**Ignition key switch for tractors, forklifts and light trucks**

**Who and why**
- Repair shops and small vehicle builders need a replacement dashboard key switch that a fitter can wire without special connectors.
- A cheap product, about 100,000 a year.

**What the driver gets**
- Three positions: OFF, ON (stays) and START (springs back to ON), all within a quarter turn.
- Turning effort of 0.3 N·m at most, throughout its life.
- On release at START, the starter drops out and the ignition stays on.
- The key cannot be left between OFF and ON with the ignition live.
- The key works either way up and comes out only at OFF. A plain flat blade or a neighbour's key must not turn the lock.
- Two keys, kept together.

**What it fits**
- Panel 1 to 2 mm thick; hole 22.3 mm across with two flats 20.2 mm apart.
- Space behind the panel: 40 mm across, 60 mm deep, without cables.
- Three ring lugs with 4.3 mm holes for M4 screws: battery, ignition, starter solenoid. Screws are tightened to 1.2 N·m.
- At most 180 g with both keys, as it hangs on a thin, shaking panel.

**Electrical**
- 12 V DC, behind a 15 A fuse; at most 0.2 V lost in the switch.
- Live parts insulated from the vehicle body; insulation to UL 94 V-0.

**Duty and abuse**
- 20,000 starts.
- 2 N·m on the key against either end of its travel, without damage.
- Open cabs: dust, vibration, splashes. No water through the panel hole.

**Who makes it**
- A vehicle-electrics firm with moulding, presswork, machining, die casting, spring winding, plating and assembly. Local suppliers offer forging, sintering, extrusion, deep drawing, rubber, heat treatment and standard hardware.

## Design

Positions along the switch are z, measured back from the housing's nose. Angles follow the key from OFF.

## Design decisions

**1. Getting a lock through a 22.3 mm hole.** The body is wider than the hole, so the switch enters from behind and a bezel clamps it from the front. M22 × 1 passes with 0.3 mm to spare. Flats 20 mm apart stop the nose turning. With a 2 mm panel the bezel still has 3.6 mm of full thread.

A pin lock needs a pin and a spring outside the plug. Between a 14 mm bore and the 20.6 mm thread relief there is only 3.3 mm of radius, so the pins would have to start behind the panel, making key and body longer. Wafers slide across the plug instead and need only shallow channels, 8.6 mm from the axis. I use four brass wafers, 1 mm thick, in a 13.85 mm plug.

**2. A key that works either way up.** Both edges of the 7.6 × 2.5 mm blade carry the same cuts, in steps of 0.75 mm. The code shown is 0-2-1-2. The best straight blade, even tilted, leaves a wafer 0.56 mm out of place: 6.85 + 0.56 − 7 = 0.41 mm beyond the bore, so it blocks. Only codes that zigzag, rising and falling in turn, are issued, which leaves 16 of the 81 combinations. The weakest of them, such as 0-1-0-1, still block: 6.85 + 0.375 − 7 = 0.22 mm.

**3. One shell for lock, stops and click.** A drawn steel can would need a separate lock barrel, end stops and detent track. A zinc die casting gives all of them in one piece, since they run along the axis. The body is 36 mm across with 2 mm walls, and is cored beside the lock to save mass.

**4. A click that clears the dead zone.** ON is at 50° and START at 75°. One spring pushes two opposed 7 mm balls out over pointed humps midway between OFF and ON. A single ball giving the same torque would push the rotor sideways with up to 26 N; two balance.

- Each hump lifts its ball 2.7 mm. The spring force rises from about 3 N to 13 N.
- On the flank, 14° from the crest, each ball moves in 6.9 mm per radian under 9.7 N: 2 × 9.7 × 6.9 = 134 N·mm, or 0.13 N·m before friction.
- The ignition closes at about 33°, well past the crest at 25°.

**5. A return that leaves ON alone.** A spring between rotor and housing with 0.11 N·m at ON would overcome the detent, which resists with only 0.07 N·m at the foot of the hump. Friction alone would have to keep the key at ON. So the spring clasps a dog on the rotor and a separate lever, and all three turn together up to ON. There the housing halts the lever, and only the last 25° wind the spring.

- Rate: 206,000 × 1.1⁴ / (64 × 14.4 × 4.06) = 81 N·mm/rad.
- With 77° of preload it gives 0.11 N·m at ON and 0.14 N·m at START.

**6. Making and breaking in air.** One silver-plated brass disc bridges the circuits, with a pip and a spring for each terminal. At OFF its rim rests on a ledge of the base; the pips hang 0.4 mm clear of the plastic, and the plate 0.6 mm clear of the posts. Turning the key brings the pips up 20° ramps on to the posts. Battery and ignition stay connected through START; the starter joins at about 66°. Each spring has a rate of 1 N/mm and is pressed 2.3 mm, then 0.5 mm more on a post: 2.8 N.

**7. Closing the back within 40 mm.** The 2 mm wall is too thin for screws, and rotor, balls and lever sweep most of the room inside it, so bosses would have to bulge outward. A 0.8 mm rim rolled over the base needs no screws. Three teeth at unequal spacing let the base in one way only.

The terminal posts are moulded into the base. At 1.2 N·m the knurl carries 1,200 / 3.5 = 343 N over π × 7 × 2.8 = 62 mm², or 5.6 MPa in the plastic.

**8. Water and wear.** A nitrile washer, squeezed from 1.5 to 1.3 mm, seals the panel hole. Lithium grease goes on the lock, contact grease on detent, return spring and contacts.

## Making 100,000 a year

- **Housing, bezel, plug:** zinc, die cast and chrome plated. Draft runs along the pull. Housing and bezel are bored and threaded before plating; the plug is cast to size, with a slide for its keyway.
- **Rotor:** PA6-GF30 V0, moulded with two side cores for the balls' bore.
- **Base:** PBT-GF30 V0, moulded round the posts.
- **Posts:** free-cutting brass, turned, knurled, drilled and tapped.
- **Wafers, moving contact:** sheet brass, blanked. The contact is embossed and silver plated.
- **Keys:** spring steel sheet, blanked, coined, milled, hardened and tempered, then nickel plated.
- **Return lever:** mild steel, blanked, bent and zinc plated.
- **Springs and split ring:** coiled from wire.
- **Sealing washer:** cut from sheet.
- **Bought:** balls, circlip 13 × 1, M4 × 8 pan screws, plain and spring washers.

## Putting it together

1. Mould the base round its posts. Fit sealing washer and bezel to the housing.
2. Load springs and wafers into the plug by code and push the key in. A wrong wafer stands proud and is changed now.
3. Grease the plug, slide it in from the front and fit the circlip from behind.
4. Put lever and return spring on the rotor's hub, wind the spring and hook it on the dog. Load detent spring and balls.
5. Slide the greased rotor on the plug's spigot at OFF. Add contact springs and moving contact.
6. Seat the base and roll the rim.
7. Fit washers and screws; test continuity, return and key trapping. Join the keys with the ring.

## Against the brief

| Target | Verdict |
|---|---|
| Cheap | Not costed: parts, tooling and assembly have to be priced before release |
| Panel hole, 1 to 2 mm panel | Met |
| 40 mm across, 60 mm deep | Met: 36 mm, and 50.3 mm from panel to screw heads |
| 180 g | Met: 170 g with both keys. The longer lock asked for below adds about 3 g per millimetre (500 mm² of zinc), so beyond 3 mm the housing must be lightened elsewhere |
| M4 lugs, 1.2 N·m | Met by calculation: 5.6 MPa, where PBT-GF30 bears about 50 MPa in shear |
| Three positions in a quarter turn | Met: 75° |
| 0.3 N·m throughout life | Missed: about 0.2 N·m with fresh grease, but about 0.36 when it is spent (estimates to be tested). Mould the rotor in PTFE-filled V-0 nylon, which runs easily when dry; it is dearer and weaker, so its strength at 2 N·m has to be measured as well as its effort |
| Starter drops out, ignition stays on | Missed with spent grease, by estimate: the return has only about 1.1 times the drag, too little for a starter that could stay in and burn out. A key that slips from the fingers overshoots ON, to about 38° with fresh grease; with very low friction the ignition may blink. Wind the return spring further: START, at 0.14 + 0.10 N·m, has room, but the overshoot grows. How far to wind it has to be found on a switch with the easier rotor, together with the angle of the pips. The making list above and the model below have none of the changes that this table still asks for, and those to spring, pips, rotor and seal hold up release |
| Not left between OFF and ON while live | Missed with spent grease, by estimate. With fresh grease the key can balance near 25°, with all contacts open. Spent grease widens this to about 32°. The ignition closes at 33°, but on the way back from ON the contact plate's play lets it open a few degrees later, so it can be left live. The battery and ignition pips must meet their posts later, at an angle between this dead zone and the overshoot. A stronger return and an easier rotor lengthen the overshoot, so find the angle on a switch that has both; if no gap is left, ON and START can move up to 15° on, within the quarter turn |
| Either way up, out only at OFF | Met: both edges have the same cuts, and away from OFF the bore lets a wafer move only 0.15 mm, where the key must push one at least 0.75 mm to leave |
| Flat blade or neighbour's key | Flat blade: met, it leaves a wafer at least 0.22 mm out, whatever the code. Neighbour's key: missed for a few. A cut one step wrong leaves a wafer 0.6 mm out, but only 16 codes zigzag, so about one neighbour in 16 has the same key. Will the buyer accept 6,250 a year to each code, or pay for a longer lock with more wafers? |
| Two keys together | Met |
| 15 A, 0.2 V drop | To be tested |
| Insulation, V-0 | Insulation: met, as 12 V needs far less than the 1.8 mm of air from live metal to the housing, and 1.1 mm of solid nylon to the balls. V-0: not shown yet. The grades have it, but only from a stated thickness; specify it at 1 mm, about the rotor's thinnest wall |
| 20,000 starts | To be tested, above all the contacts under the solenoid's arc |
| Dust, vibration | Not shown: the keyway is open to dust, and only the squeezed washer keeps the bezel from working loose. Try both on a mounted switch before release |
| 2 N·m on the key | Met by calculation for the key only. The stop takes 2,000 / 13.9 = 144 N from the rotor; whether its nylon lobe and socket bear this, warm and moist, has still to be worked out. The blade at its deepest cut sees over 300 MPa in torsion. That is above the yield of hard brass, so the keys are of hardened and tempered steel, yield 800 MPa: 0.58 × 800 = 464 MPa in shear. They wear the wafers faster than brass keys would, and 0.15 mm of wear can jam the lock: test this over the 20,000 starts |
| No water through the hole | Missed: the washer seals the gap round the nose, but the keyway and the 0.3 mm gap under the plug's head have only grease. Put one light rubber ring round the plug behind the wafers and the slits at the key's tip, where it stops both leaks; the lock grows longer, within the 9.7 mm of depth to spare. The ring's drag and the stronger return it calls for must fit in what is left at START: 0.3 − 0.14 − 0.10 = 0.06 N·m |

design.py (build123d, millimetres) builds the pieces and their assembly, and ends with product, the parts list, where each made piece names the folder of its shop programs.

FILE: design.py
"""Ignition key switch: a wafer lock that turns an OFF - ON - START switch with three screw terminals."""

from math import cos, pi, radians, sqrt, tan

from build123d import *


# The switch's own frame: z runs back from the housing's nose, x lies across the key at OFF, angles go the way the key turns.
ON, START = 50, 75  # key angles from OFF
DRAFT, PLAY, EDGE = 1, 0.2, 0.4  # usual draft, running clearance and corner radius of castings and mouldings
SLOPE = tan(radians(DRAFT))
LOCK_GREASE, CONTACT_GREASE = "waterproof lithium grease NLGI 1", "synthetic switch contact grease NLGI 2"  # put on in assembly

# Housing
NECK_D, NECK_Z = 25.6, 7.6
STEP_D, STEP_Z = 30.4, 12.8
BODY_D, BODY_Z, BODY_EDGE, BODY_TAPER, SEAM_Z = 36, 17.6, 1.8, 0.25, 41
RIM_BORE, RIM_WALL, ROLL_R, ROLL_Z = 34, 0.8, 1, 41.4
NOSE_D, NOSE_PITCH, NOSE_CHAMFER, NOSE_FLATS = 22, 1, 0.7, 20  # M22 x 1, for a 22.3 x 20.2 double-D hole in a dashboard 1 to 2 thick
RELIEF_D, RELIEF_Z = 20.6, 6.1  # thread relief, which also seats the sealing washer
WALL, ROOM_TAPER, SEAT_Z = 2, 0.45, 39.8
SHOULDER_Z, FLOOR_Z = BODY_Z + WALL, STEP_Z + WALL
BORE_D, BARREL_D, BARREL_END = 14, 18, 17.6  # the lock's barrel
CHANNEL_W, CHANNEL_R, CHANNEL_END = 6.6, 8.6, 13
RECESS_R, POCKET_R, POCKET_W, POCKET_ARC, POCKET_Z = 12.3, 10.2, 1.9, 100, 9.6  # coring in step and neck
STOP_R, STOP_W, STOP_END = 12.6, 3, 36.3  # end stops; the back of the one at OFF halts the return lever
TOOTH_W, TOOTH_H = 3, 1.3  # teeth that key the base

# Bezel and sealing washer; the dashboard is clamped between them. Only its hole is sealed, not the keyway
BEZEL_D, BEZEL_L, COLLAR_D, COLLAR_END = 29.5, 5.4, 26.4, 6.3
CROWN_D, CROWN_H = 24, 0.8
NOTCHES, NOTCH_W, NOTCH_Z, NOTCH_ANGLE = 4, 4.2, 2, 54
SEAL_D, SEAL_T = 25.5, 1.5  # free thickness; the bezel squeezes it by 13 %

# Key, hardened and tempered to a yield of 800 MPa: x runs from the shoulders to the tip; corners are (x, y, radius)
KEY_T, KEY_EDGE, BLADE_W, BLADE_L, TIP_L, STEM_W = 2.5, 0.35, 7.6, 20.3, 3.7, 9.6
BLADE = [(BLADE_L, 0, 0.6), (BLADE_L - TIP_L, BLADE_W / 2, 0.5), (0, BLADE_W / 2), (0, STEM_W / 2, 0.4)]
BOW = [(-7.7, STEM_W / 2, 3), (-13.1, 13.8, 3), (-22, 13.4, 22), (-33, 8.9, 4)]
EYE_L, EYE_W, EYE_X = 15.6, 4.2, -28.8
REBATE_W, REBATE_DEPTH, REBATE_X, REBATE_Y, RUNOUT_D = 2.5, 0.6, -2.5, 2.75, 40
GRIP = [(-12.6, 9.6), (-14.4, 12), (-20.5, 11.8), (-24.8, 10.5)]
HATCH = [(30, 49, 0.5, 0.4, 0.05), (-30, 25, 1, 0.3, 0.04)]  # angle, lines, pitch, width, depth; half as many crossing lines
CODE, CUT_STEP, FIRST_CUT, CUT_PITCH, CUT_FLANK, CUT_R = (0, 2, 1, 2), 0.75, 5.25, 2.75, 32, 1.1
EITHER_WAY_UP = [Rot(0, 0, 0), Rot(180, 0, 0)]
RING_R, RING_WIRE, RING_PITCH, RING_WRAP = 9.5, 0.9, 0.92, 700  # an even coil with no crimp at its ends

# Plug and wafers
PLUG_D, PLUG_END, HEAD_D, HEAD_T, HEAD_EDGE, END_PLAY = BORE_D - 0.15, 20, 19, 2, 1.2, 0.3
TAIL_D, GROOVE_D, GROOVE_W, CLIP_T = 13, 12.4, 1.1, 1  # for a circlip DIN 471 13 x 1
CLIP_D, CLIP_OFFSET, CLIP_LUG, CLIP_HOLE = 15.6, 0.4, 3.4, 1.7
SPIGOT_D, SPIGOT_FLATS, SPIGOT_END = 8, 5, 26.2
KEYWAY_END, SLOT_DRAFT, FUNNEL_D, FUNNEL_DEPTH = 18.4, 0.6, 7, 0.8
KEYWAY_PLAYS = [(-HEAD_T, 0.15, 0.3), (KEYWAY_END, 0.04, 0.08)]  # z, and the blade's play there at each edge and at each face
SLIT_W, SLIT_END, GUIDE_T = 1.5, 16.4, 1.2
WAFER_T, WAFER_W, WAFER_L, WAFER_EDGE, EAR_X, EAR_W, EAR_Y = 1, 5.4, 13.7, 0.15, 2, 1.5, 4.5  # a cut one step wrong blocks with the wafer's flank
WELL_D, WELL_X, WELL_Y = 2, -3.4, 3.9
WAFER_Z = [FIRST_CUT + i * CUT_PITCH - HEAD_T for i in range(len(CODE))]
# All wafers read one edge of the key, with their springs left and right in turn. Only codes that zigzag are issued, so no straight blade sets them
WAFER_PLACES = [Pos(0, 0, z) * EITHER_WAY_UP[i % 2] for i, z in enumerate(WAFER_Z)]

# Rotor
HUB_D, DISC_D, DISC_Z, DISC_END = 12.6, 24.4, 34, 36
ARM_W, ARM_R, ARM_Z, LOBE_R = 10, 12.9, 26.5, 15.2
DOG_X, DOG_END, DOG_Z, DOG_ANGLE = 9.3, 11.9, 18.8, 20
SHANK_D, SHANK_FLATS, SHANK_OFFSET, SHANK_BORE = 7.6, 5.6, 0.4, 2.8  # the flats are off centre: the contact goes on one way round only
SHANK_END, SOCKET_END = 44.3, 44.8
PEG_D, PEG_END = 3.4, 38.6

BALL_D, BALL_Z, DETENT_TURNS = 7, 31.2, [Rot(0, 0, 0), Rot(0, 0, 180)]
BALL_X = (BODY_D - BALL_D) / 2 - WALL - ROOM_TAPER * (SEAT_Z - BALL_Z) / (SEAT_Z - SHOULDER_Z)
BALL_BORE_MIDDLE, BALL_BORE_END = 7.05, 7.35  # drafted from the middle; the balls keep a moulded running fit up to the crests
HUMP_FLANK, CREST_R, HUMP_END = 19, 0.6, 33.5
HUMP_X = (BALL_X * cos(radians(ON / 2 + HUMP_FLANK)) + BALL_D / 2) / cos(radians(HUMP_FLANK))
BALL_LIFT = BALL_X + BALL_D / 2 - HUMP_X

# Return from START: the spring's legs clasp the rotor's dog and the lever's tab, so it is wound up on the rotor
LEVER_D, LEVER_T, LEVER_Z, LEVER_ANGLE = 17.6, 1, 25.3, 268
TAB_X, TAB_W, TAB_H = 14, 3, 5
COIL_WIRE, COIL_R, COIL_WRAP, COIL_PITCH, FRONT_LEG, REAR_LEG = 1.1, 7.2, 4 * 360 + DOG_ANGLE, 1.15, 11.6, 15
COIL_PRELOAD = 77  # degrees by which it is wound up at rest: 0.11 N m at ON, twice the drag with fresh grease but only 1.1 times with spent, and 0.14 N m at START
COIL_Z, COIL_H, KNEE_R = PLUG_END, COIL_PITCH * COIL_WRAP / 360, (TAB_W + COIL_WIRE) / 2

# Base and terminals
BASE_D, BASE_END, BASE_EDGE = 29.4, 46, 1.2
FLANGE_D, FLANGE_END, CUP_D, CUP_Z = RIM_BORE - PLAY, ROLL_Z + ROLL_R, 26, 42.2
GATE_X = FLANGE_D / 2 - 0.7  # a flat on the flange, under the rim: the gate's stub stays clear of the housing
LEDGE_R, LEDGE_Z, LEDGE_GAP = 11.2, 40.7, 1.5  # between the posts: it carries the moving contact while its pips hang in air
POST_D, POST_END, POST_CHAMFER, POST_CIRCLE_R = 7.5, 51.2, 0.3, 8.5
BATTERY, POST_SPREAD = 140, 112
POST_TURNS = [Rot(0, 0, BATTERY + i * POST_SPREAD) for i in (-1, 0, 1)]  # starter, battery, ignition
POST_PLACES = [turn * Pos(POST_CIRCLE_R, 0, 0) for turn in POST_TURNS]
FOOT_D, FOOT_L, WAIST_D = 7, 3.7, 6.2  # the post's knurled foot
FACE_D, FACE_Z, RAMP = 4.2, 41.3, 20  # its end is the fixed contact: it stands out of the plastic, and a ramp lifts the pip on to it
RAMP_H = (FOOT_D - FACE_D) / 2 * tan(radians(RAMP))
TAP_DEPTH, DRILL_DEPTH, DRILL_POINT = 6.5, 7.6, 0.6
SCREW_D, SCREW_PITCH, SCREW_L = 4, 0.7, 8  # JIS B 1111 M4 x 8, for ring lugs with 4.3 holes
PAN_D, PAN_H, PAN_EDGE, CROSS_L, CROSS_W, CROSS_DEPTH = 7, 2.6, 1.6, 4, 0.8, 2.2
WASHER_BORE, WASHER_D, WASHER_T = 4.3, 8, 0.8
LOCK_BORE, LOCK_D, LOCK_T, LOCK_WRAP = 4.2, 7.2, 1, 345  # it stands open until a lug is fitted and the screw tightened

# Moving contact: at OFF its pips touch nothing; two are on battery and ignition from ON to START, the third on starter at START
CONTACT_D, CONTACT_T, PIP_H, PIP_R = 24.8, 1, 1.1, 3
CONTACT_PLAY, CONTACT_TILT = 0.1, 1.7  # with the shank's draft its hole has 0.2 of play: it rocks by 1.7 degrees, and would bind at 8
CONTACT_Z = LEDGE_Z - CONTACT_T
PIP_LEADS = (START + 16, ON + 10, ON + 10)  # ignition closes at 33 degrees, as the detent snaps; starter at 66
PIP_PLACES = [Rot(0, 0, -lead) * post for post, lead in zip(POST_PLACES, PIP_LEADS)]
PIP_CENTRES = [Pos(0, 0, CONTACT_T + PIP_H - PIP_R) * place for place in PIP_PLACES]

# Coil springs as wire, outside diameter and fitted length
WAFER_SPRING = (0.2, 1.8, EAR_X - WELL_X)
DETENT_SPRING = (0.7, 6.4, 19.7)
CONTACT_SPRING = (0.4, 4.6, CONTACT_Z - DISC_END)

SWITCH = Pos(0, 0, BODY_D / 2) * Rot(5, 0, 0) * Plane((0, 0, 0), x_dir=(0, 0, 1), z_dir=(1, 0, 0)).location
RING = Pos(-30.3, -4.4, 12.6) * Rot(0, 0, 37) * Rot(0, 103, 180)
SPARE = Pos(-7.8, -32.7, 3.3) * Rot(0, 0, -59) * Rot(-1, 6, 0)
RING_IN_EYE, RING_SWINGS_ABOUT = (3.1, 0, -31), [9, -4, 6]


def outline(*corners):
    """A sketch through corners (x, y), rounded where one is (x, y, radius)."""
    with BuildSketch() as sketch:
        Polygon(*[corner[:2] for corner in corners], align=None)
        for x, y, radius in (corner for corner in corners if len(corner) == 3):
            fillet(sketch.vertices().sort_by_distance((x, y, 0))[0], radius)
    return sketch.sketch


def both_sides(*corners):
    """The corners, followed by their mirror images in the x axis."""
    return [*corners, *[(x, -y, *radius) for x, y, *radius in reversed(corners) if y]]


def double_d(diameter, flats, offset=0):
    with BuildSketch() as sketch:
        Circle(diameter / 2)
        with Locations((offset, 0)):
            Rectangle(flats, 2 * diameter, mode=Mode.INTERSECT)
    return sketch.sketch


def tube(bore, outside, length):
    with BuildPart() as part:
        with BuildSketch():
            Circle(outside / 2)
            Circle(bore / 2, mode=Mode.SUBTRACT)
        extrude(amount=length)
    return part.part


def wedge(inner, outer, first, second):
    """What lies between two sides that run from inner to outer; a side is (angle of a radius, offset from it)."""
    corners = ((inner, *first), (outer, *first), (outer, *second), (inner, *second))
    return outline(*[tuple(Vector(x, y).rotate(Axis.Z, angle))[:2] for x, angle, y in corners])


def wafer_channels():
    """Two opposed channels, open to the front, in which the wafers block the plug."""
    with BuildPart() as channels:
        extrude(Rot(0, 0, 90) * double_d(2 * CHANNEL_R, CHANNEL_W), CHANNEL_END, taper=DRAFT)
        fillet(channels.edges().group_by(Axis.Z)[-1], EDGE)
    return channels.part


def nose_flats():
    """What two flats take off the nose; they keep the switch from turning in the dashboard."""
    with BuildPart() as flats:
        with BuildSketch(Plane.XY.offset(NECK_Z)), GridLocations(0, NOSE_FLATS + WALL, 1, 2):
            Rectangle(NOSE_D, WALL)
        extrude(amount=-NECK_Z, taper=-DRAFT)
    return flats.part


def make_housing(rolled=True):
    nose, neck, step, body, barrel, rim = (d / 2 for d in (NOSE_D, NECK_D, STEP_D, BODY_D, BARREL_D, RIM_BORE))
    outside = [(nose - NOSE_CHAMFER, 0), (nose, NOSE_CHAMFER), (nose, RELIEF_Z), (RELIEF_D / 2, RELIEF_Z), (RELIEF_D / 2, NECK_Z),
               (neck - 0.1, NECK_Z), (neck, STEP_Z, EDGE), (step - 0.1, STEP_Z, EDGE), (step, BODY_Z, EDGE),
               (body - BODY_TAPER, BODY_Z, BODY_EDGE), (body, SEAM_Z), (rim + RIM_WALL + 0.02, SEAM_Z), (rim + RIM_WALL, ROLL_Z)]
    inside = [(rim, ROLL_Z), (rim - 0.05, SEAT_Z), (body - WALL, SEAT_Z), (body - WALL - ROOM_TAPER, SHOULDER_Z, EDGE), (RECESS_R, SHOULDER_Z),
              (RECESS_R - 0.25, FLOOR_Z, EDGE), (barrel + 0.15, FLOOR_Z), (barrel, BARREL_END), (BORE_D / 2, BARREL_END), (BORE_D / 2, 0)]
    with BuildPart() as housing:
        revolve(Plane.XZ * outline(*outside, *inside), Axis.Z)
        with BuildSketch(Plane.XZ), Locations((rim - ROLL_R if rolled else rim, ROLL_Z)):  # rim: cast straight, rolled over the base
            if rolled:
                Circle(ROLL_R + RIM_WALL)
                Circle(ROLL_R, mode=Mode.SUBTRACT)
                Rectangle(WALL, WALL, align=Align.MIN, mode=Mode.INTERSECT)
            else:
                Trapezoid(RIM_WALL, pi / 2 * (ROLL_R + RIM_WALL / 2), 90 - 1.5 * DRAFT, align=Align.MIN)
        revolve(axis=Axis.Z)
        add([wafer_channels(), nose_flats()], mode=Mode.SUBTRACT)
        with BuildSketch(Plane.XY.offset(FLOOR_Z)):  # coring beside the channels
            for middle in (90, 270):
                SlotArc(Edge.make_circle(POCKET_R, start_angle=middle - POCKET_ARC / 2, end_angle=middle + POCKET_ARC / 2), POCKET_W)
        extrude(amount=POCKET_Z - FLOOR_Z, taper=2 * DRAFT, mode=Mode.SUBTRACT)
        with BuildSketch(Plane.XY.offset(SHOULDER_Z)):  # end stops at OFF and START
            lobe, tab = ARM_W / 2 - (DISC_END - SHOULDER_Z) * SLOPE, TAB_W / 2 - (LEVER_Z + LEVER_T - TAB_H - SHOULDER_Z) * SLOPE
            add(wedge(barrel, body, (LEVER_ANGLE + ON, tab), (0, -lobe)))
            add(wedge(barrel, body, (START, lobe), (START, lobe + STOP_W)))
            Circle(STOP_R, mode=Mode.SUBTRACT)
            Circle(body - WALL / 2, mode=Mode.INTERSECT)
        extrude(amount=STOP_END - SHOULDER_Z, taper=DRAFT)
        crest = HUMP_X - (BALL_Z - SHOULDER_Z) * SLOPE / cos(radians(HUMP_FLANK))
        hump = outline(*both_sides((crest, 0, CREST_R), (body, (crest - body) / tan(radians(HUMP_FLANK)))))
        with BuildSketch(Plane.XY.offset(SHOULDER_Z)):  # the detent's humps, midway between OFF and ON
            with Locations(*DETENT_TURNS):
                add(hump, rotation=ON / 2)
            Circle(body - WALL / 2, mode=Mode.INTERSECT)
        extrude(amount=HUMP_END - SHOULDER_Z, taper=DRAFT)
        with BuildSketch(Plane.XY.offset(SEAT_Z)), Locations(*POST_TURNS), Locations((body - WALL, 0)):  # the base fits one way only
            Rectangle(WALL - RIM_WALL, TOOTH_W, align=(Align.MIN, Align.CENTER))
        extrude(amount=TOOTH_H, taper=3 * DRAFT)
    return housing.part


def make_bezel():
    bore, outer, collar = NOSE_D / 2, BEZEL_D / 2, COLLAR_D / 2
    with BuildPart() as bezel:
        revolve(Plane.XZ * outline((bore, 0), (CROWN_D / 2, 0), (outer, CROWN_H, 2 * EDGE), (outer - 0.1, BEZEL_L, EDGE),
                                   (collar, BEZEL_L), (collar - 0.05, COLLAR_END, EDGE), (bore, COLLAR_END)), Axis.Z)
        with BuildSketch(Plane.XY.offset(BEZEL_L)), PolarLocations(collar + 0.05, NOTCHES, NOTCH_ANGLE):  # for a hook spanner
            Rectangle(WALL, NOTCH_W, align=(Align.MIN, Align.CENTER))
        extrude(amount=NOTCH_Z - BEZEL_L, taper=1.5 * DRAFT, mode=Mode.SUBTRACT)
    return bezel.part


def make_sealing_washer():
    return tube(RELIEF_D, SEAL_D, SEAL_T)


def key_cuts():
    """The corners of one cut edge, from above the blade and back; a wafer rests in the round root of each cut."""
    above, flank = BLADE_W / 2 + 0.5, tan(radians(CUT_FLANK))
    sink = CUT_R / cos(radians(CUT_FLANK)) - sqrt(CUT_R**2 - WAFER_T**2 / 4)
    roots = [(z + HEAD_T, BLADE_W / 2 - depth * CUT_STEP - sink) for z, depth in zip(WAFER_Z, CODE) if depth]
    cuts = [(x - (above - y) / flank, above) for x, y in roots[:1]]
    for (x, y), (next_x, next_y) in zip(roots, [*roots[1:], (BLADE_L, above)]):
        peak = min(above, (y + next_y + (next_x - x) * flank) / 2)
        cuts += [(x, y, CUT_R), (x + (peak - y) / flank, peak)]
    return cuts


def grip_lines(angle, lines, pitch, width, depth):
    with BuildPart() as grip:
        with BuildSketch(Pos((GRIP[0][0] + GRIP[-1][0]) / 2, 0, KEY_T / 2) * Rot(0, 0, angle) * Plane.YZ.offset(-BLADE_L).location):
            with GridLocations(pitch, 0, lines, 1):
                Polygon((0, -depth), (width / 2, 0), (-width / 2, 0), align=None)
        extrude(amount=2 * BLADE_L)
        extrude(outline(*both_sides(*GRIP)), KEY_T, mode=Mode.INTERSECT)
    return grip.part


def make_key(milled=True):
    with BuildPart() as key:
        with BuildSketch(Plane.XY.offset(-KEY_T / 2)):
            add(outline(*both_sides(*BLADE, *BOW)))
            with Locations((EYE_X, 0)):
                SlotOverall(EYE_L, EYE_W, rotation=90, mode=Mode.SUBTRACT)
        extrude(amount=KEY_T)
        fillet(key.edges().filter_by(Plane.XY), KEY_EDGE)
        for side in EITHER_WAY_UP if milled else []:
            with BuildSketch(side * Plane.XZ.offset(REBATE_Y).location):  # rebate, which runs out in the stem
                with Locations((REBATE_X + BLADE_L, KEY_T / 2 - REBATE_DEPTH + RUNOUT_D / 2)):
                    SlotCenterToCenter(2 * BLADE_L, RUNOUT_D)
            extrude(amount=REBATE_W / 2, both=True, mode=Mode.SUBTRACT)
            extrude(side * outline(*key_cuts()), KEY_T, both=True, mode=Mode.SUBTRACT)
        for hatch in HATCH:
            with Locations(*EITHER_WAY_UP):
                add(grip_lines(*hatch), mode=Mode.SUBTRACT)
    return key.part


def make_split_ring():
    with BuildPart() as ring:
        with BuildLine():
            coil = Helix(RING_PITCH, RING_PITCH * RING_WRAP / 360, RING_R, center=(0, 0, -RING_PITCH))
        with BuildSketch(Plane(coil @ 0, z_dir=coil % 0)):
            Circle(RING_WIRE / 2)
        sweep(is_frenet=True)
    return ring.part


def keyway():
    """The blade's section with its two wards, from the plug's face to beyond the key's tip."""
    with BuildPart() as way:
        for z, edge, face in KEYWAY_PLAYS:
            x, y, ward = BLADE_W / 2 + edge, KEY_T / 2 + face, REBATE_Y - REBATE_W / 2 + face
            half = [(x, y), (-ward, y), (-ward, y - REBATE_DEPTH), (-x, y - REBATE_DEPTH)]
            with BuildSketch(Plane.XY.offset(z)):
                Polygon(*half, *[(-u, -v) for u, v in half], align=None)
        loft(ruled=True)
    return way.part


def wafer_slot(side):
    """The slot on one side of the spring's seat; side 1 has the well for spring and ear."""
    with BuildPart() as slot:
        with BuildSketch(Plane.YZ.offset(WELL_X)):
            Rectangle(WAFER_W + PLAY, WAFER_T + PLAY)
            if side > 0:
                with Locations((WELL_Y, 0)):
                    Rectangle(WELL_Y, WAFER_T + PLAY, align=(Align.MAX, Align.CENTER))
                    Circle(WELL_D / 2)
        extrude(amount=side * BORE_D / 2 - WELL_X, taper=-SLOT_DRAFT)
    return slot.part

def make_plug():
    body, groove, tail, clip_end, lean = PLUG_D / 2, GROOVE_D / 2, TAIL_D / 2, BARREL_END + CLIP_T, 0.05
    with BuildPart() as plug:
        revolve(Plane.XZ * outline(
            (0, FUNNEL_DEPTH - HEAD_T), (FUNNEL_D / 2, -HEAD_T), (HEAD_D / 2, -HEAD_T, HEAD_EDGE), (HEAD_D / 2, -END_PLAY - lean),
            (body, -END_PLAY), (body, clip_end - GROOVE_W - lean), (groove, clip_end - GROOVE_W), (groove, clip_end), (tail, clip_end),
            (tail, PLUG_END - 2 * lean, EDGE), (0, PLUG_END + 2 * lean)), Axis.Z)
        with BuildSketch(Plane.XY.offset(PLUG_END - PLAY)):  # spigot: drives the rotor
            add(double_d(SPIGOT_D, SPIGOT_FLATS))
        extrude(amount=SPIGOT_END - PLUG_END + PLAY, taper=DRAFT)
        chamfer(plug.edges().group_by(Axis.Z)[-1], EDGE)
        add(keyway(), mode=Mode.SUBTRACT)
        with Locations(*WAFER_PLACES):
            add([wafer_slot(1), wafer_slot(-1)], mode=Mode.SUBTRACT)
        with BuildSketch(Plane.YZ.offset(WELL_X)), Locations((0, WAFER_Z[-1])), GridLocations(GUIDE_T + SLIT_W, 0, 2, 1):
            Rectangle(SLIT_W, SLIT_END - WAFER_Z[-1], align=(Align.CENTER, Align.MIN))  # the key's tip is guided by its edges, but takes no torque
        extrude(amount=BORE_D / 2 - WELL_X, both=True, taper=-SLOT_DRAFT, mode=Mode.SUBTRACT)
    return plug.part


def make_wafer(depth):
    """Its spring pushes it toward +x; it lies within the plug when its window's end rests in a cut of that depth."""
    with BuildPart() as wafer:
        with BuildSketch() as face:  # no keeper tab: the key holds it until the housing shuts it in
            add(double_d(WAFER_L, WAFER_W), rotation=90)
            with Locations((EAR_X, 0)):
                Rectangle(EAR_W, EAR_Y, align=Align.MIN)
            fillet(face.vertices(), WAFER_EDGE)
            with Locations((depth * CUT_STEP - BLADE_W / 2, 0)):
                RectangleRounded(BLADE_W + PLAY, KEY_T + 2 * PLAY, PLAY, align=(Align.MIN, Align.CENTER), mode=Mode.SUBTRACT)
        extrude(amount=WAFER_T / 2, both=True)
    return wafer.part


def make_coil_spring(wire, outside, length):
    return tube(outside - 2 * wire, outside, length)

def make_return_spring():
    with BuildPart() as spring:
        with BuildLine():
            coil = Helix(COIL_PITCH, COIL_H, COIL_R, lefthand=True)
            for end, onward, reach in ((coil @ 1, coil % 1, REAR_LEG), (coil @ 0, -(coil % 0), FRONT_LEG)):
                outward = Vector(end.X, end.Y).normalized()
                knee = TangentArc(end, end + (onward + outward) * KNEE_R, tangent=onward)
                leg = Line(knee @ 1, knee @ 1 + outward * (reach - COIL_R - KNEE_R))
        with BuildSketch(Plane(leg @ 1, z_dir=leg % 1)):
            Circle(COIL_WIRE / 2)
        sweep()
    return spring.part


def lever_outline(reach):
    with BuildSketch() as sketch:
        Circle(LEVER_D / 2)
        Rectangle(reach, TAB_W, align=(Align.MIN, Align.CENTER))  # tab
        fillet(sketch.vertices().sort_by_distance((reach, 0, 0))[2:], LEVER_T / 2)
        Circle(HUB_D / 2, mode=Mode.SUBTRACT)
    return sketch.sketch


def make_return_lever():
    """Rides on the rotor's hub, sprung against the dog; at ON it meets the housing, and the rotor goes on against the spring."""
    root, inner, tip = TAB_X - 3 * LEVER_T, TAB_X - LEVER_T, LEVER_T - TAB_H
    with BuildPart() as lever:
        extrude(lever_outline(root), LEVER_T)
        with BuildSketch(Plane.XZ):  # the tab's end, bent forward
            add(outline((root, 0), (inner, 0, LEVER_T), (inner, tip), (TAB_X, tip), (TAB_X, LEVER_T, 2 * LEVER_T), (root, LEVER_T)))
        extrude(amount=TAB_W / 2, both=True)
    return lever.part


def ball_bore():
    """One half of the bore through the rotor's arms."""
    with BuildPart() as bore, Locations(Plane.YZ), Locations((0, BALL_Z)):
        Cone(BALL_BORE_MIDDLE / 2, BALL_BORE_END / 2, LOBE_R, align=(Align.CENTER, Align.CENTER, Align.MIN))
    return bore.part


def shank_section(play=0):
    return Rot(0, 0, -90) * double_d(SHANK_D + play, SHANK_FLATS + play, SHANK_OFFSET)


def make_rotor():
    disc_face = Plane.XY.offset(DISC_END)
    lever_side = (LEVER_ANGLE, TAB_W / 2 - (DISC_END - LEVER_Z - LEVER_T) * SLOPE)
    leg_side = (LEVER_ANGLE + DOG_ANGLE, TAB_W / 2 + (DISC_END - COIL_Z) * SLOPE)
    with BuildPart() as rotor:
        with BuildSketch(disc_face):  # disc: seat of the contact springs; its lobe meets the end stops
            Rectangle(LOBE_R + WALL, ARM_W, align=(Align.MIN, Align.CENTER))
            Circle(LOBE_R, mode=Mode.INTERSECT)
            Circle(DISC_D / 2)
        extrude(amount=DISC_Z - DISC_END)
        with BuildSketch(disc_face):  # hub: carries the return spring and its lever
            Circle(HUB_D / 2)
        extrude(amount=PLUG_END - DISC_END, taper=DRAFT)
        fillet(rotor.edges().filter_by_position(Axis.Z, DISC_Z - EDGE, DISC_Z + EDGE).filter_by(lambda edge: edge.is_closed), 2 * EDGE)
        chamfer(rotor.edges().group_by(Axis.Z)[0], EDGE)
        with BuildSketch(disc_face):  # two arms hold the balls; a rib runs to the dog
            add(double_d(2 * ARM_R, ARM_W), rotation=90)
            Rectangle(DOG_X + WALL / 2, WALL, rotation=LEVER_ANGLE + DOG_ANGLE, align=(Align.MIN, Align.CENTER))
        extrude(amount=ARM_Z - DISC_END, taper=DRAFT)
        with BuildSketch(disc_face):  # dog: the lever rests on one side, the return spring's front leg on the other
            add(wedge(DOG_X, DOG_END, lever_side, leg_side))
        extrude(amount=DOG_Z - DISC_END, taper=DRAFT)
        with BuildSketch(disc_face):  # shank: runs in the base; its flats guide the moving contact even while the springs are slack
            add(shank_section())
        extrude(amount=SHANK_END - DISC_END, taper=DRAFT)
        chamfer(rotor.edges().group_by(Axis.Z)[-1], EDGE)
        with BuildSketch(disc_face), Locations(*PIP_PLACES):  # pegs: hold a spring behind each pip
            Circle(PEG_D / 2)
        extrude(amount=PEG_END - DISC_END, taper=DRAFT)
        with BuildSketch(Plane.XY.offset(SHANK_END)), Locations((0, -SHANK_OFFSET)):
            Circle(SHANK_BORE / 2)
        extrude(amount=DISC_END - SHANK_END, taper=DRAFT, mode=Mode.SUBTRACT)
        with BuildSketch(Plane.XY.offset(PLUG_END)):  # socket for the plug's spigot
            add(double_d(SPIGOT_D + PLAY, SPIGOT_FLATS + PLAY))
        extrude(amount=ARM_Z - PLUG_END, taper=DRAFT, mode=Mode.SUBTRACT)
        with Locations(*DETENT_TURNS):
            add(ball_bore(), mode=Mode.SUBTRACT)
    return rotor.part


def make_moving_contact():
    with BuildPart() as contact:
        with BuildSketch():
            Circle(CONTACT_D / 2)
            add(shank_section(CONTACT_PLAY), mode=Mode.SUBTRACT)
        extrude(amount=CONTACT_T)
        with Locations(*PIP_CENTRES):
            Sphere(PIP_R)
            Sphere(PIP_R - CONTACT_T, mode=Mode.SUBTRACT)
        split(bisect_by=Plane.XY)
    return contact.part


def make_terminal_post(tapped=True):
    face, end, core = BASE_END - FACE_Z, POST_END - FACE_Z, (SCREW_D - SCREW_PITCH) / 2
    with BuildPart() as post:
        revolve(Plane.XZ * outline((0, 0), (FACE_D / 2, 0), (FOOT_D / 2, RAMP_H), (FOOT_D / 2, FOOT_L), (WAIST_D / 2, FOOT_L),
                                   (WAIST_D / 2, face), (POST_D / 2, face), (POST_D / 2, end), (0, end)), Axis.Z)
        if tapped:
            revolve(Plane.XZ * outline((0, end), (SCREW_D / 2, end), (SCREW_D / 2, end - TAP_DEPTH), (core, end - TAP_DEPTH),
                                       (core, end - DRILL_DEPTH), (0, end - DRILL_DEPTH - DRILL_POINT)), Axis.Z, mode=Mode.SUBTRACT)
        chamfer(post.edges().group_by(Axis.Z)[-1], POST_CHAMFER)
    return post.part


def make_base():
    socket = SHANK_D / 2
    with BuildPart() as base:
        revolve(Plane.XZ * outline(
            (0, SOCKET_END), (socket, SOCKET_END, EDGE), (socket, CUP_Z + EDGE), (socket + EDGE, CUP_Z), (CUP_D / 2, CUP_Z, 2 * EDGE),
            (CUP_D / 2 + 0.1, SEAT_Z), (FLANGE_D / 2, SEAT_Z), (FLANGE_D / 2, FLANGE_END, ROLL_R), (BASE_D / 2 + 0.1, FLANGE_END, EDGE),
            (BASE_D / 2, BASE_END, BASE_EDGE), (0, BASE_END)), Axis.Z)
        split(bisect_by=Plane.YZ.offset(GATE_X), keep=Keep.BOTTOM)  # flat for the gate
        with BuildSketch(Plane.XY.offset(LEDGE_Z)):  # ledge
            Circle((CUP_D + WALL) / 2)
            Circle(LEDGE_R, mode=Mode.SUBTRACT)
            with Locations(*POST_PLACES):
                Circle(FOOT_D / 2 + LEDGE_GAP, mode=Mode.SUBTRACT)
        extrude(amount=CUP_Z - LEDGE_Z, taper=-3 * DRAFT)
        with BuildSketch(Plane.XY.offset(SEAT_Z)), Locations(*POST_TURNS), Locations((BODY_D / 2 - WALL - PLAY, 0)):
            Rectangle(WALL, TOOTH_W + PLAY, align=(Align.MIN, Align.CENTER))  # notches for the housing's teeth
        extrude(amount=TOOTH_H + PLAY, mode=Mode.SUBTRACT)
        with Locations(*POST_PLACES), Locations((0, 0, FACE_Z)):
            add(make_terminal_post(tapped=False), mode=Mode.SUBTRACT)
    return base.part


def make_screw():
    shank, root = SCREW_D / 2, PAN_H - CROSS_DEPTH
    with BuildPart() as screw:
        revolve(Plane.XZ * outline((0, -SCREW_L), (shank - EDGE, -SCREW_L), (shank, EDGE - SCREW_L), (shank, 0), (PAN_D / 2, 0, EDGE),
                                   (PAN_D / 2, PAN_H - EDGE, PAN_EDGE), (shank / 2, PAN_H), (0, PAN_H)), Axis.Z)
        wing = outline((-CROSS_L / 2, PAN_H), (-CROSS_W, root), (CROSS_W, root), (CROSS_L / 2, PAN_H))
        for plane in (Plane.XZ, Plane.YZ):
            extrude(plane * wing, CROSS_W / 2, both=True, mode=Mode.SUBTRACT)
        with Locations((0, 0, PAN_H - CROSS_DEPTH / 2)):
            Cone(CROSS_W / 2, 1.5 * CROSS_W, CROSS_DEPTH, mode=Mode.SUBTRACT)
    return screw.part


def make_washer():
    return tube(WASHER_BORE, WASHER_D, WASHER_T)


def make_spring_washer():
    with BuildPart() as washer:
        with BuildLine():
            turn = Helix(LOCK_T * 360 / LOCK_WRAP, LOCK_T, (LOCK_D + LOCK_BORE) / 4, center=(0, 0, LOCK_T / 2))
        with BuildSketch(Plane(turn @ 0, x_dir=(1, 0, 0), z_dir=(0, 1, 0))):
            RectangleRounded((LOCK_D - LOCK_BORE) / 2, LOCK_T, EDGE / 2)
        sweep(is_frenet=True)
    return washer.part


def make_circlip():
    with BuildPart() as circlip:
        with BuildSketch():
            with Locations((-CLIP_OFFSET, 0)):
                Circle(CLIP_D / 2)
            with PolarLocations((GROOVE_D + CLIP_LUG) / 2 - PLAY, 2, -17, 34, endpoint=True):
                Circle(CLIP_LUG / 2)
                Circle(CLIP_HOLE / 2, mode=Mode.SUBTRACT)
            Circle(GROOVE_D / 2, mode=Mode.SUBTRACT)
            Rectangle(CLIP_D, CLIP_HOLE, align=(Align.MIN, Align.CENTER), mode=Mode.SUBTRACT)
        extrude(amount=CLIP_T)
    return circlip.part


def make_detent_ball():
    with BuildPart() as ball:
        Sphere(BALL_D / 2)
    return ball.part


if __name__ == "__main__":
    key, post, screw, washer, spring_washer = make_key(), make_terminal_post(), make_screw(), make_washer(), make_spring_washer()
    wafers = [SWITCH * place * make_wafer(depth) for place, depth in zip(WAFER_PLACES, CODE)]
    wells = [SWITCH * place * Pos(WELL_X, WELL_Y, 0) * Rot(0, 90, 0) for place in WAFER_PLACES]
    seats = [SWITCH * place * Pos(0, 0, POST_END) * Rot(0, 0, 150) for place in POST_PLACES]
    pegs = [SWITCH * place * Pos(0, 0, DISC_END) for place in PIP_PLACES]
    detent = SWITCH * Pos(-DETENT_SPRING[2] / 2, 0, BALL_Z) * Rot(0, 90, 0)
    balls = [SWITCH * turn * Pos(BALL_X, 0, BALL_Z) * Rot(0, 90, 0) for turn in DETENT_TURNS]
    lever = SWITCH * Pos(0, 0, LEVER_Z) * Rot(0, 0, LEVER_ANGLE)
    coil = SWITCH * Pos(0, 0, COIL_Z) * Rot(0, 0, LEVER_ANGLE + DOG_ANGLE)
    assembly = Compound(children=[
        SWITCH * make_housing(),  # Housing-1
        SWITCH * make_bezel(),  # Bezel-1
        SWITCH * Pos(0, 0, NECK_Z - SEAL_T) * make_sealing_washer(),  # Sealing washer-1
        SWITCH * make_plug(),  # Plug-1
        wafers[0],  # Wafer A-1
        wafers[1],  # Wafer C-1
        wafers[2],  # Wafer B-1
        wafers[3],  # Wafer C-2
        *[well * make_coil_spring(*WAFER_SPRING) for well in wells],  # Wafer spring
        SWITCH * Pos(0, 0, BARREL_END) * make_circlip(),  # Circlip-1
        coil * make_return_spring(),  # Return spring-1
        lever * make_return_lever(),  # Return lever-1
        SWITCH * make_rotor(),  # Rotor-1
        detent * make_coil_spring(*DETENT_SPRING),  # Detent spring-1
        *[ball * make_detent_ball() for ball in balls],  # Detent ball
        *[peg * make_coil_spring(*CONTACT_SPRING) for peg in pegs],  # Contact spring
        SWITCH * Pos(0, 0, CONTACT_Z) * make_moving_contact(),  # Moving contact-1
        SWITCH * make_base(),  # Base-1
        *[SWITCH * place * Pos(0, 0, FACE_Z) * post for place in POST_PLACES],  # Terminal post
        *[seat * washer for seat in seats],  # Washer
        *[seat * Pos(0, 0, WASHER_T) * spring_washer for seat in seats],  # Spring washer
        *[seat * Pos(0, 0, WASHER_T + 2 * LOCK_T) * screw for seat in seats],  # Screw
        SWITCH * Plane.ZX.location * Pos(-HEAD_T, 0, 0) * key,  # Key-1
        RING * make_split_ring(),  # Split ring-1
        SPARE * key,  # Key-2
    ])

    def at(x, y, z, frame=SWITCH):
        return list((frame * Pos(x, y, z)).position)

    def axis_of(frame):
        return list(frame.z_axis.direction)

    FRONT, REAR = [-1, 0, 0], [1, 0, 0]
    tumblers = list(zip(["Wafer A-1", "Wafer C-1", "Wafer B-1", "Wafer C-2"], (1, 2, 3, 4), wells, WAFER_Z, CODE))
    posts, contact_springs = ([f"{name}-{i}" for i in (1, 2, 3)] for name in ("Terminal post", "Contact spring"))
    poses = ((0, 0, 0, 0), (ON, CONTACT_TILT, -11, -40), (START, 0, -26, -58))
    off, on, start = (dict(zip(("turn", "float.turn", "swing", "slip"), pose)) for pose in poses)
    product = {
        "name": "Ignition key switch",
        "yearly": 100000,
        "pieces": {
            "Housing": {"folder": "housing", "material": "zinc", "finish": "chrome", "set": True,
                        "threads": [{"male": True, "d": NOSE_D, "pitch": NOSE_PITCH, "from": [0, 0, 0], "to": [0, 0, RELIEF_Z]}]},
            "Bezel": {"folder": "bezel", "material": "zinc", "finish": "chrome",
                      "threads": [{"male": False, "d": NOSE_D, "pitch": NOSE_PITCH, "from": [0, 0, 0], "to": [0, 0, COLLAR_END]}]},
            "Sealing washer": {"folder": "sealing_washer", "material": "rubber NBR", "finish": "black rubber"},
            "Plug": {"folder": "plug", "material": "zinc", "finish": "chrome"},
            **{f"Wafer {kind}": {"folder": f"wafer_{kind.lower()}", "material": "brass C260", "finish": "brass"} for kind in "ABC"},
            "Wafer spring": {"folder": "wafer_spring", "material": "stainless steel 304", "finish": "stainless steel"},
            "Circlip": {"bought": "circlip 13 x 1, DIN 471", "material": "spring steel", "finish": "blackened steel", "flexible": True},
            "Return spring": {"folder": "return_spring", "material": "spring steel", "finish": "blackened steel"},
            "Return lever": {"folder": "return_lever", "material": "steel DC01", "finish": "zinc steel"},
            "Rotor": {"folder": "rotor", "material": "PA6-GF30 V0", "finish": "white plastic"},
            "Detent spring": {"folder": "detent_spring", "material": "spring steel", "finish": "blackened steel"},
            "Detent ball": {"bought": f"BALL {BALL_D}"},
            "Contact spring": {"folder": "contact_spring", "material": "stainless steel 304", "finish": "stainless steel"},
            "Moving contact": {"folder": "moving_contact", "material": "brass C260", "finish": "silver"},
            "Base": {"folder": "base", "material": "PBT-GF30 V0", "finish": "#c45a14 plastic"},
            "Terminal post": {"folder": "terminal_post", "material": "brass C360", "finish": "brass"},
            "Washer": {"bought": "plain washer M4, 4.3 x 8 x 0.8, JIS B 1256", "material": "steel", "finish": "nickel"},
            "Spring washer": {"bought": "spring lock washer M4, JIS B 1251", "material": "spring steel", "finish": "nickel"},
            "Screw": {"bought": "pan head screw M4 x 8, cross recess, JIS B 1111", "material": "steel", "finish": "nickel",
                      "threads": [{"male": True, "d": SCREW_D, "pitch": SCREW_PITCH, "from": [0, 0, 0], "to": [0, 0, -SCREW_L]}]},
            "Key": {"folder": "key", "material": "spring steel", "finish": "nickel"},
            "Split ring": {"folder": "split_ring", "material": "spring steel", "finish": "nickel"},
        },
        "bodies": {
            "case": ["Housing-1"],
            "bezel": ["Bezel-1"],
            # Key, rotor and contact each have a few degrees of backlash, and the circlip can turn in its groove
            "plug": ["Plug-1", "Circlip-1", "Rotor-1", "Detent spring-1", *contact_springs, *[f"Wafer spring-{i}" for _, i, *_ in tumblers]],
            "contact": ["Moving contact-1"],
            **{f"ball {i}": [f"Detent ball-{i}"] for i in (1, 2)},
            "lever": ["Return lever-1"],
            **{f"wafer {i}": [copy] for copy, i, *_ in tumblers},
            "key": ["Key-1"],
            "ring": ["Split ring-1"],
            "spare key": ["Key-2"],
        },
        "joins": [["Housing-1", "Base-1", "crimp"], *[["Base-1", copy, "overmould"] for copy in posts]],
        "joints": [
            # It turns only with the key home. The balls hold it toward the stop at OFF, and toward the sprung lever at ON
            {"name": "turn", "type": "hinge", "on": "case", "moves": "plug", "at": at(0, 0, 0), "axis": REAR, "range": [0, START],
             "holds_by": ["Detent ball-1", "Housing-1"]},
            # The key comes out only at OFF; elsewhere the wafers trap it
            {"name": "pull", "type": "slide", "on": "plug", "moves": "key", "at": at(0, 0, 0), "axis": FRONT, "range": [0, BLADE_L + 2],
             "comes_out": True},
            {"name": "return", "type": "hinge", "on": "plug", "moves": "lever", "at": at(0, 0, LEVER_Z), "axis": FRONT, "range": [0, START - ON]},
            *[{"name": f"detent {i}", "type": "slide", "on": "plug", "moves": f"ball {i}", "at": at(0, 0, 0, ball), "axis": axis_of(ball),
               "range": [-BALL_LIFT, 0]} for i, ball in enumerate(balls, 1)],
            # The contact slides and rocks on the shank: at ON it lies tilted, on two pips and the ledge
            {"name": "float", "type": "turn-slide", "on": "plug", "moves": "contact", "at": at(0, 0, CONTACT_Z + CONTACT_T / 2), "axis": REAR,
             "about": list((pegs[2].position - pegs[1].position).normalized()), "range": {"slide": [PEG_END - CONTACT_Z, 0], "turn": [0, CONTACT_TILT]}},
            *[{"name": f"wafer {i}", "type": "slide", "on": "plug", "moves": f"wafer {i}", "at": at(0, 0, z), "axis": axis_of(well),
               "range": [-depth * CUT_STEP, CHANNEL_R - (z + WAFER_T / 2) * SLOPE - WAFER_L / 2]} for _, i, well, z, depth in tumblers],
            {"name": "unscrew", "type": "screw", "on": "case", "moves": "bezel", "at": at(0, 0, 0), "axis": FRONT, "pitch": NOSE_PITCH,
             "range": [0, 360 * COLLAR_END / NOSE_PITCH], "comes_out": True, "holds_by": ["Sealing washer-1", "Bezel-1"]},
            {"name": "swing", "type": "hinge", "on": "key", "moves": "ring", "at": at(*RING_IN_EYE), "axis": RING_SWINGS_ABOUT, "slack": True},
            {"name": "slip", "type": "hinge", "on": "ring", "moves": "spare key", "at": at(0, 0, 0, RING), "axis": axis_of(RING), "slack": True},
        ],
        "stops": [*[{"joint": "turn", "at": end, "between": ["Rotor-1", "Housing-1"]} for end in (0, START)],
                  {"joint": "return", "at": 0, "between": ["Return lever-1", "Rotor-1"]},
                  {"joint": "pull", "at": 0, "between": ["Key-1", "Plug-1"]}],

        "followers": [*[{"joint": f"detent {i}", "between": [f"Detent ball-{i}", "Housing-1"], "toward": 1} for i in (1, 2)],
                      {"joint": "return", "between": ["Return lever-1", "Housing-1"], "toward": -1},
                      {"joint": "float.slide", "between": ["Moving contact-1", "Base-1", *posts], "toward": 1},
                      *[{"joint": f"wafer {i}", "between": [copy, "Key-1"], "toward": 1} for copy, i, *_ in tumblers]],
        "springs": [{"copy": "Return spring-1", "from": ["plug", at(FRONT_LEG, KNEE_R, 0, coil)],
                     "to": ["lever", at(REAR_LEG, -KNEE_R, COIL_H, coil * Rot(0, 0, -COIL_WRAP))]},
                    {"copy": "Detent spring-1", "from": ["ball 2", at(0, 0, 0, detent)], "to": ["ball 1", at(0, 0, DETENT_SPRING[2], detent)]},
                    *[{"copy": copy, "from": ["plug", at(0, 0, 0, peg)], "to": ["contact", at(0, 0, CONTACT_SPRING[2], peg)]}
                      for copy, peg in zip(contact_springs, pegs)],
                    *[{"copy": f"Wafer spring-{i}", "from": ["plug", at(0, 0, 0, well)], "to": [f"wafer {i}", at(0, 0, WAFER_SPRING[2], well)]}
                      for _, i, well, *_ in tumblers]],

        "order": [
            {"put": ["Housing-1"]},
            *[{"put": [copy], "from": FRONT, "travel": 10} for copy in ("Sealing washer-1", "Bezel-1")],
            {"group": "lock", "steps": [
                {"put": ["Plug-1"]},
                *[{"put": [each], "from": axis_of(well), "travel": 16} for copy, i, well, *_ in tumblers for each in (f"Wafer spring-{i}", copy)],
                # With the key home all wafers lie flush; one of the wrong depth stands proud, and is changed now
                {"put": ["Key-1"], "from": FRONT, "travel": 24,
                 "aside": {copy: list(well.z_axis.direction * -depth * CUT_STEP) for copy, _, well, _, depth in tumblers if depth}}]},
            {"put": ["@lock"], "from": FRONT, "travel": 30, "grease": f"0.3 g {LOCK_GREASE} on wafers, slots, keyway and bore"},
            {"put": ["Circlip-1"], "from": REAR, "travel": 30},  # pliers spread it
            {"group": "rotor", "steps": [
                {"put": ["Rotor-1"]},
                # The return spring's rear leg goes behind the tab; its front leg is wound round and hooked on the dog
                *[{"put": [copy], "from": FRONT, "travel": 12} for copy in ("Return lever-1", "Return spring-1")],
                {"put": ["Detent spring-1"], "from": axis_of(detent), "travel": 30},
                *[{"put": [f"Detent ball-{i}"], "from": axis_of(ball), "travel": 12} for i, ball in enumerate(balls, 1)]]},
            {"put": ["@rotor"], "from": REAR, "travel": 30, "grease": f"0.4 g {CONTACT_GREASE} on balls, humps, circlip, hub and both springs"},
            {"put": contact_springs, "from": REAR, "travel": 30},
            {"put": ["Moving contact-1"], "from": REAR, "travel": 30, "grease": f"0.2 g {CONTACT_GREASE} on pips, rim and shank"},
            # The base isn't slid on the posts but moulded round them
            {"group": "base", "steps": [{"put": posts}, {"put": ["Base-1"], "from": FRONT, "travel": 10}]},
            {"put": ["@base"], "from": REAR, "travel": 15},
            *[{"put": [f"{name}-{i}" for i in (1, 2, 3)], "from": REAR, "travel": 12} for name in ("Washer", "Spring washer", "Screw")],
            {"put": ["Key-2"], "from": [0, -1, 0], "travel": 10},
            {"put": ["Split ring-1"], "in_place": "opened"},
        ],
        "show": [{"move": {"pull": BLADE_L + 2}, "seconds": 1}, {"move": {"pull": 0}, "seconds": 1.2}, {"move": on, "seconds": 1},
                 {"move": start, "seconds": 1.2}, {"move": on, "seconds": 0.5}, {"move": off, "seconds": 1.2}],
        "stands": False,
        "mounted": ["Housing-1"],
        "spec": {"volts": 12, "watts": 180, "grams": 170, "mates": [["Housing-1", "M22x1"], *[[copy, "M4"] for copy in posts]],
                 "work": [{"drive": "turn", "by": "finger", "out": "return", "travel": START - ON}],
                 "loads": [{"joint": "turn", "newton_metres": 2}]},
    }
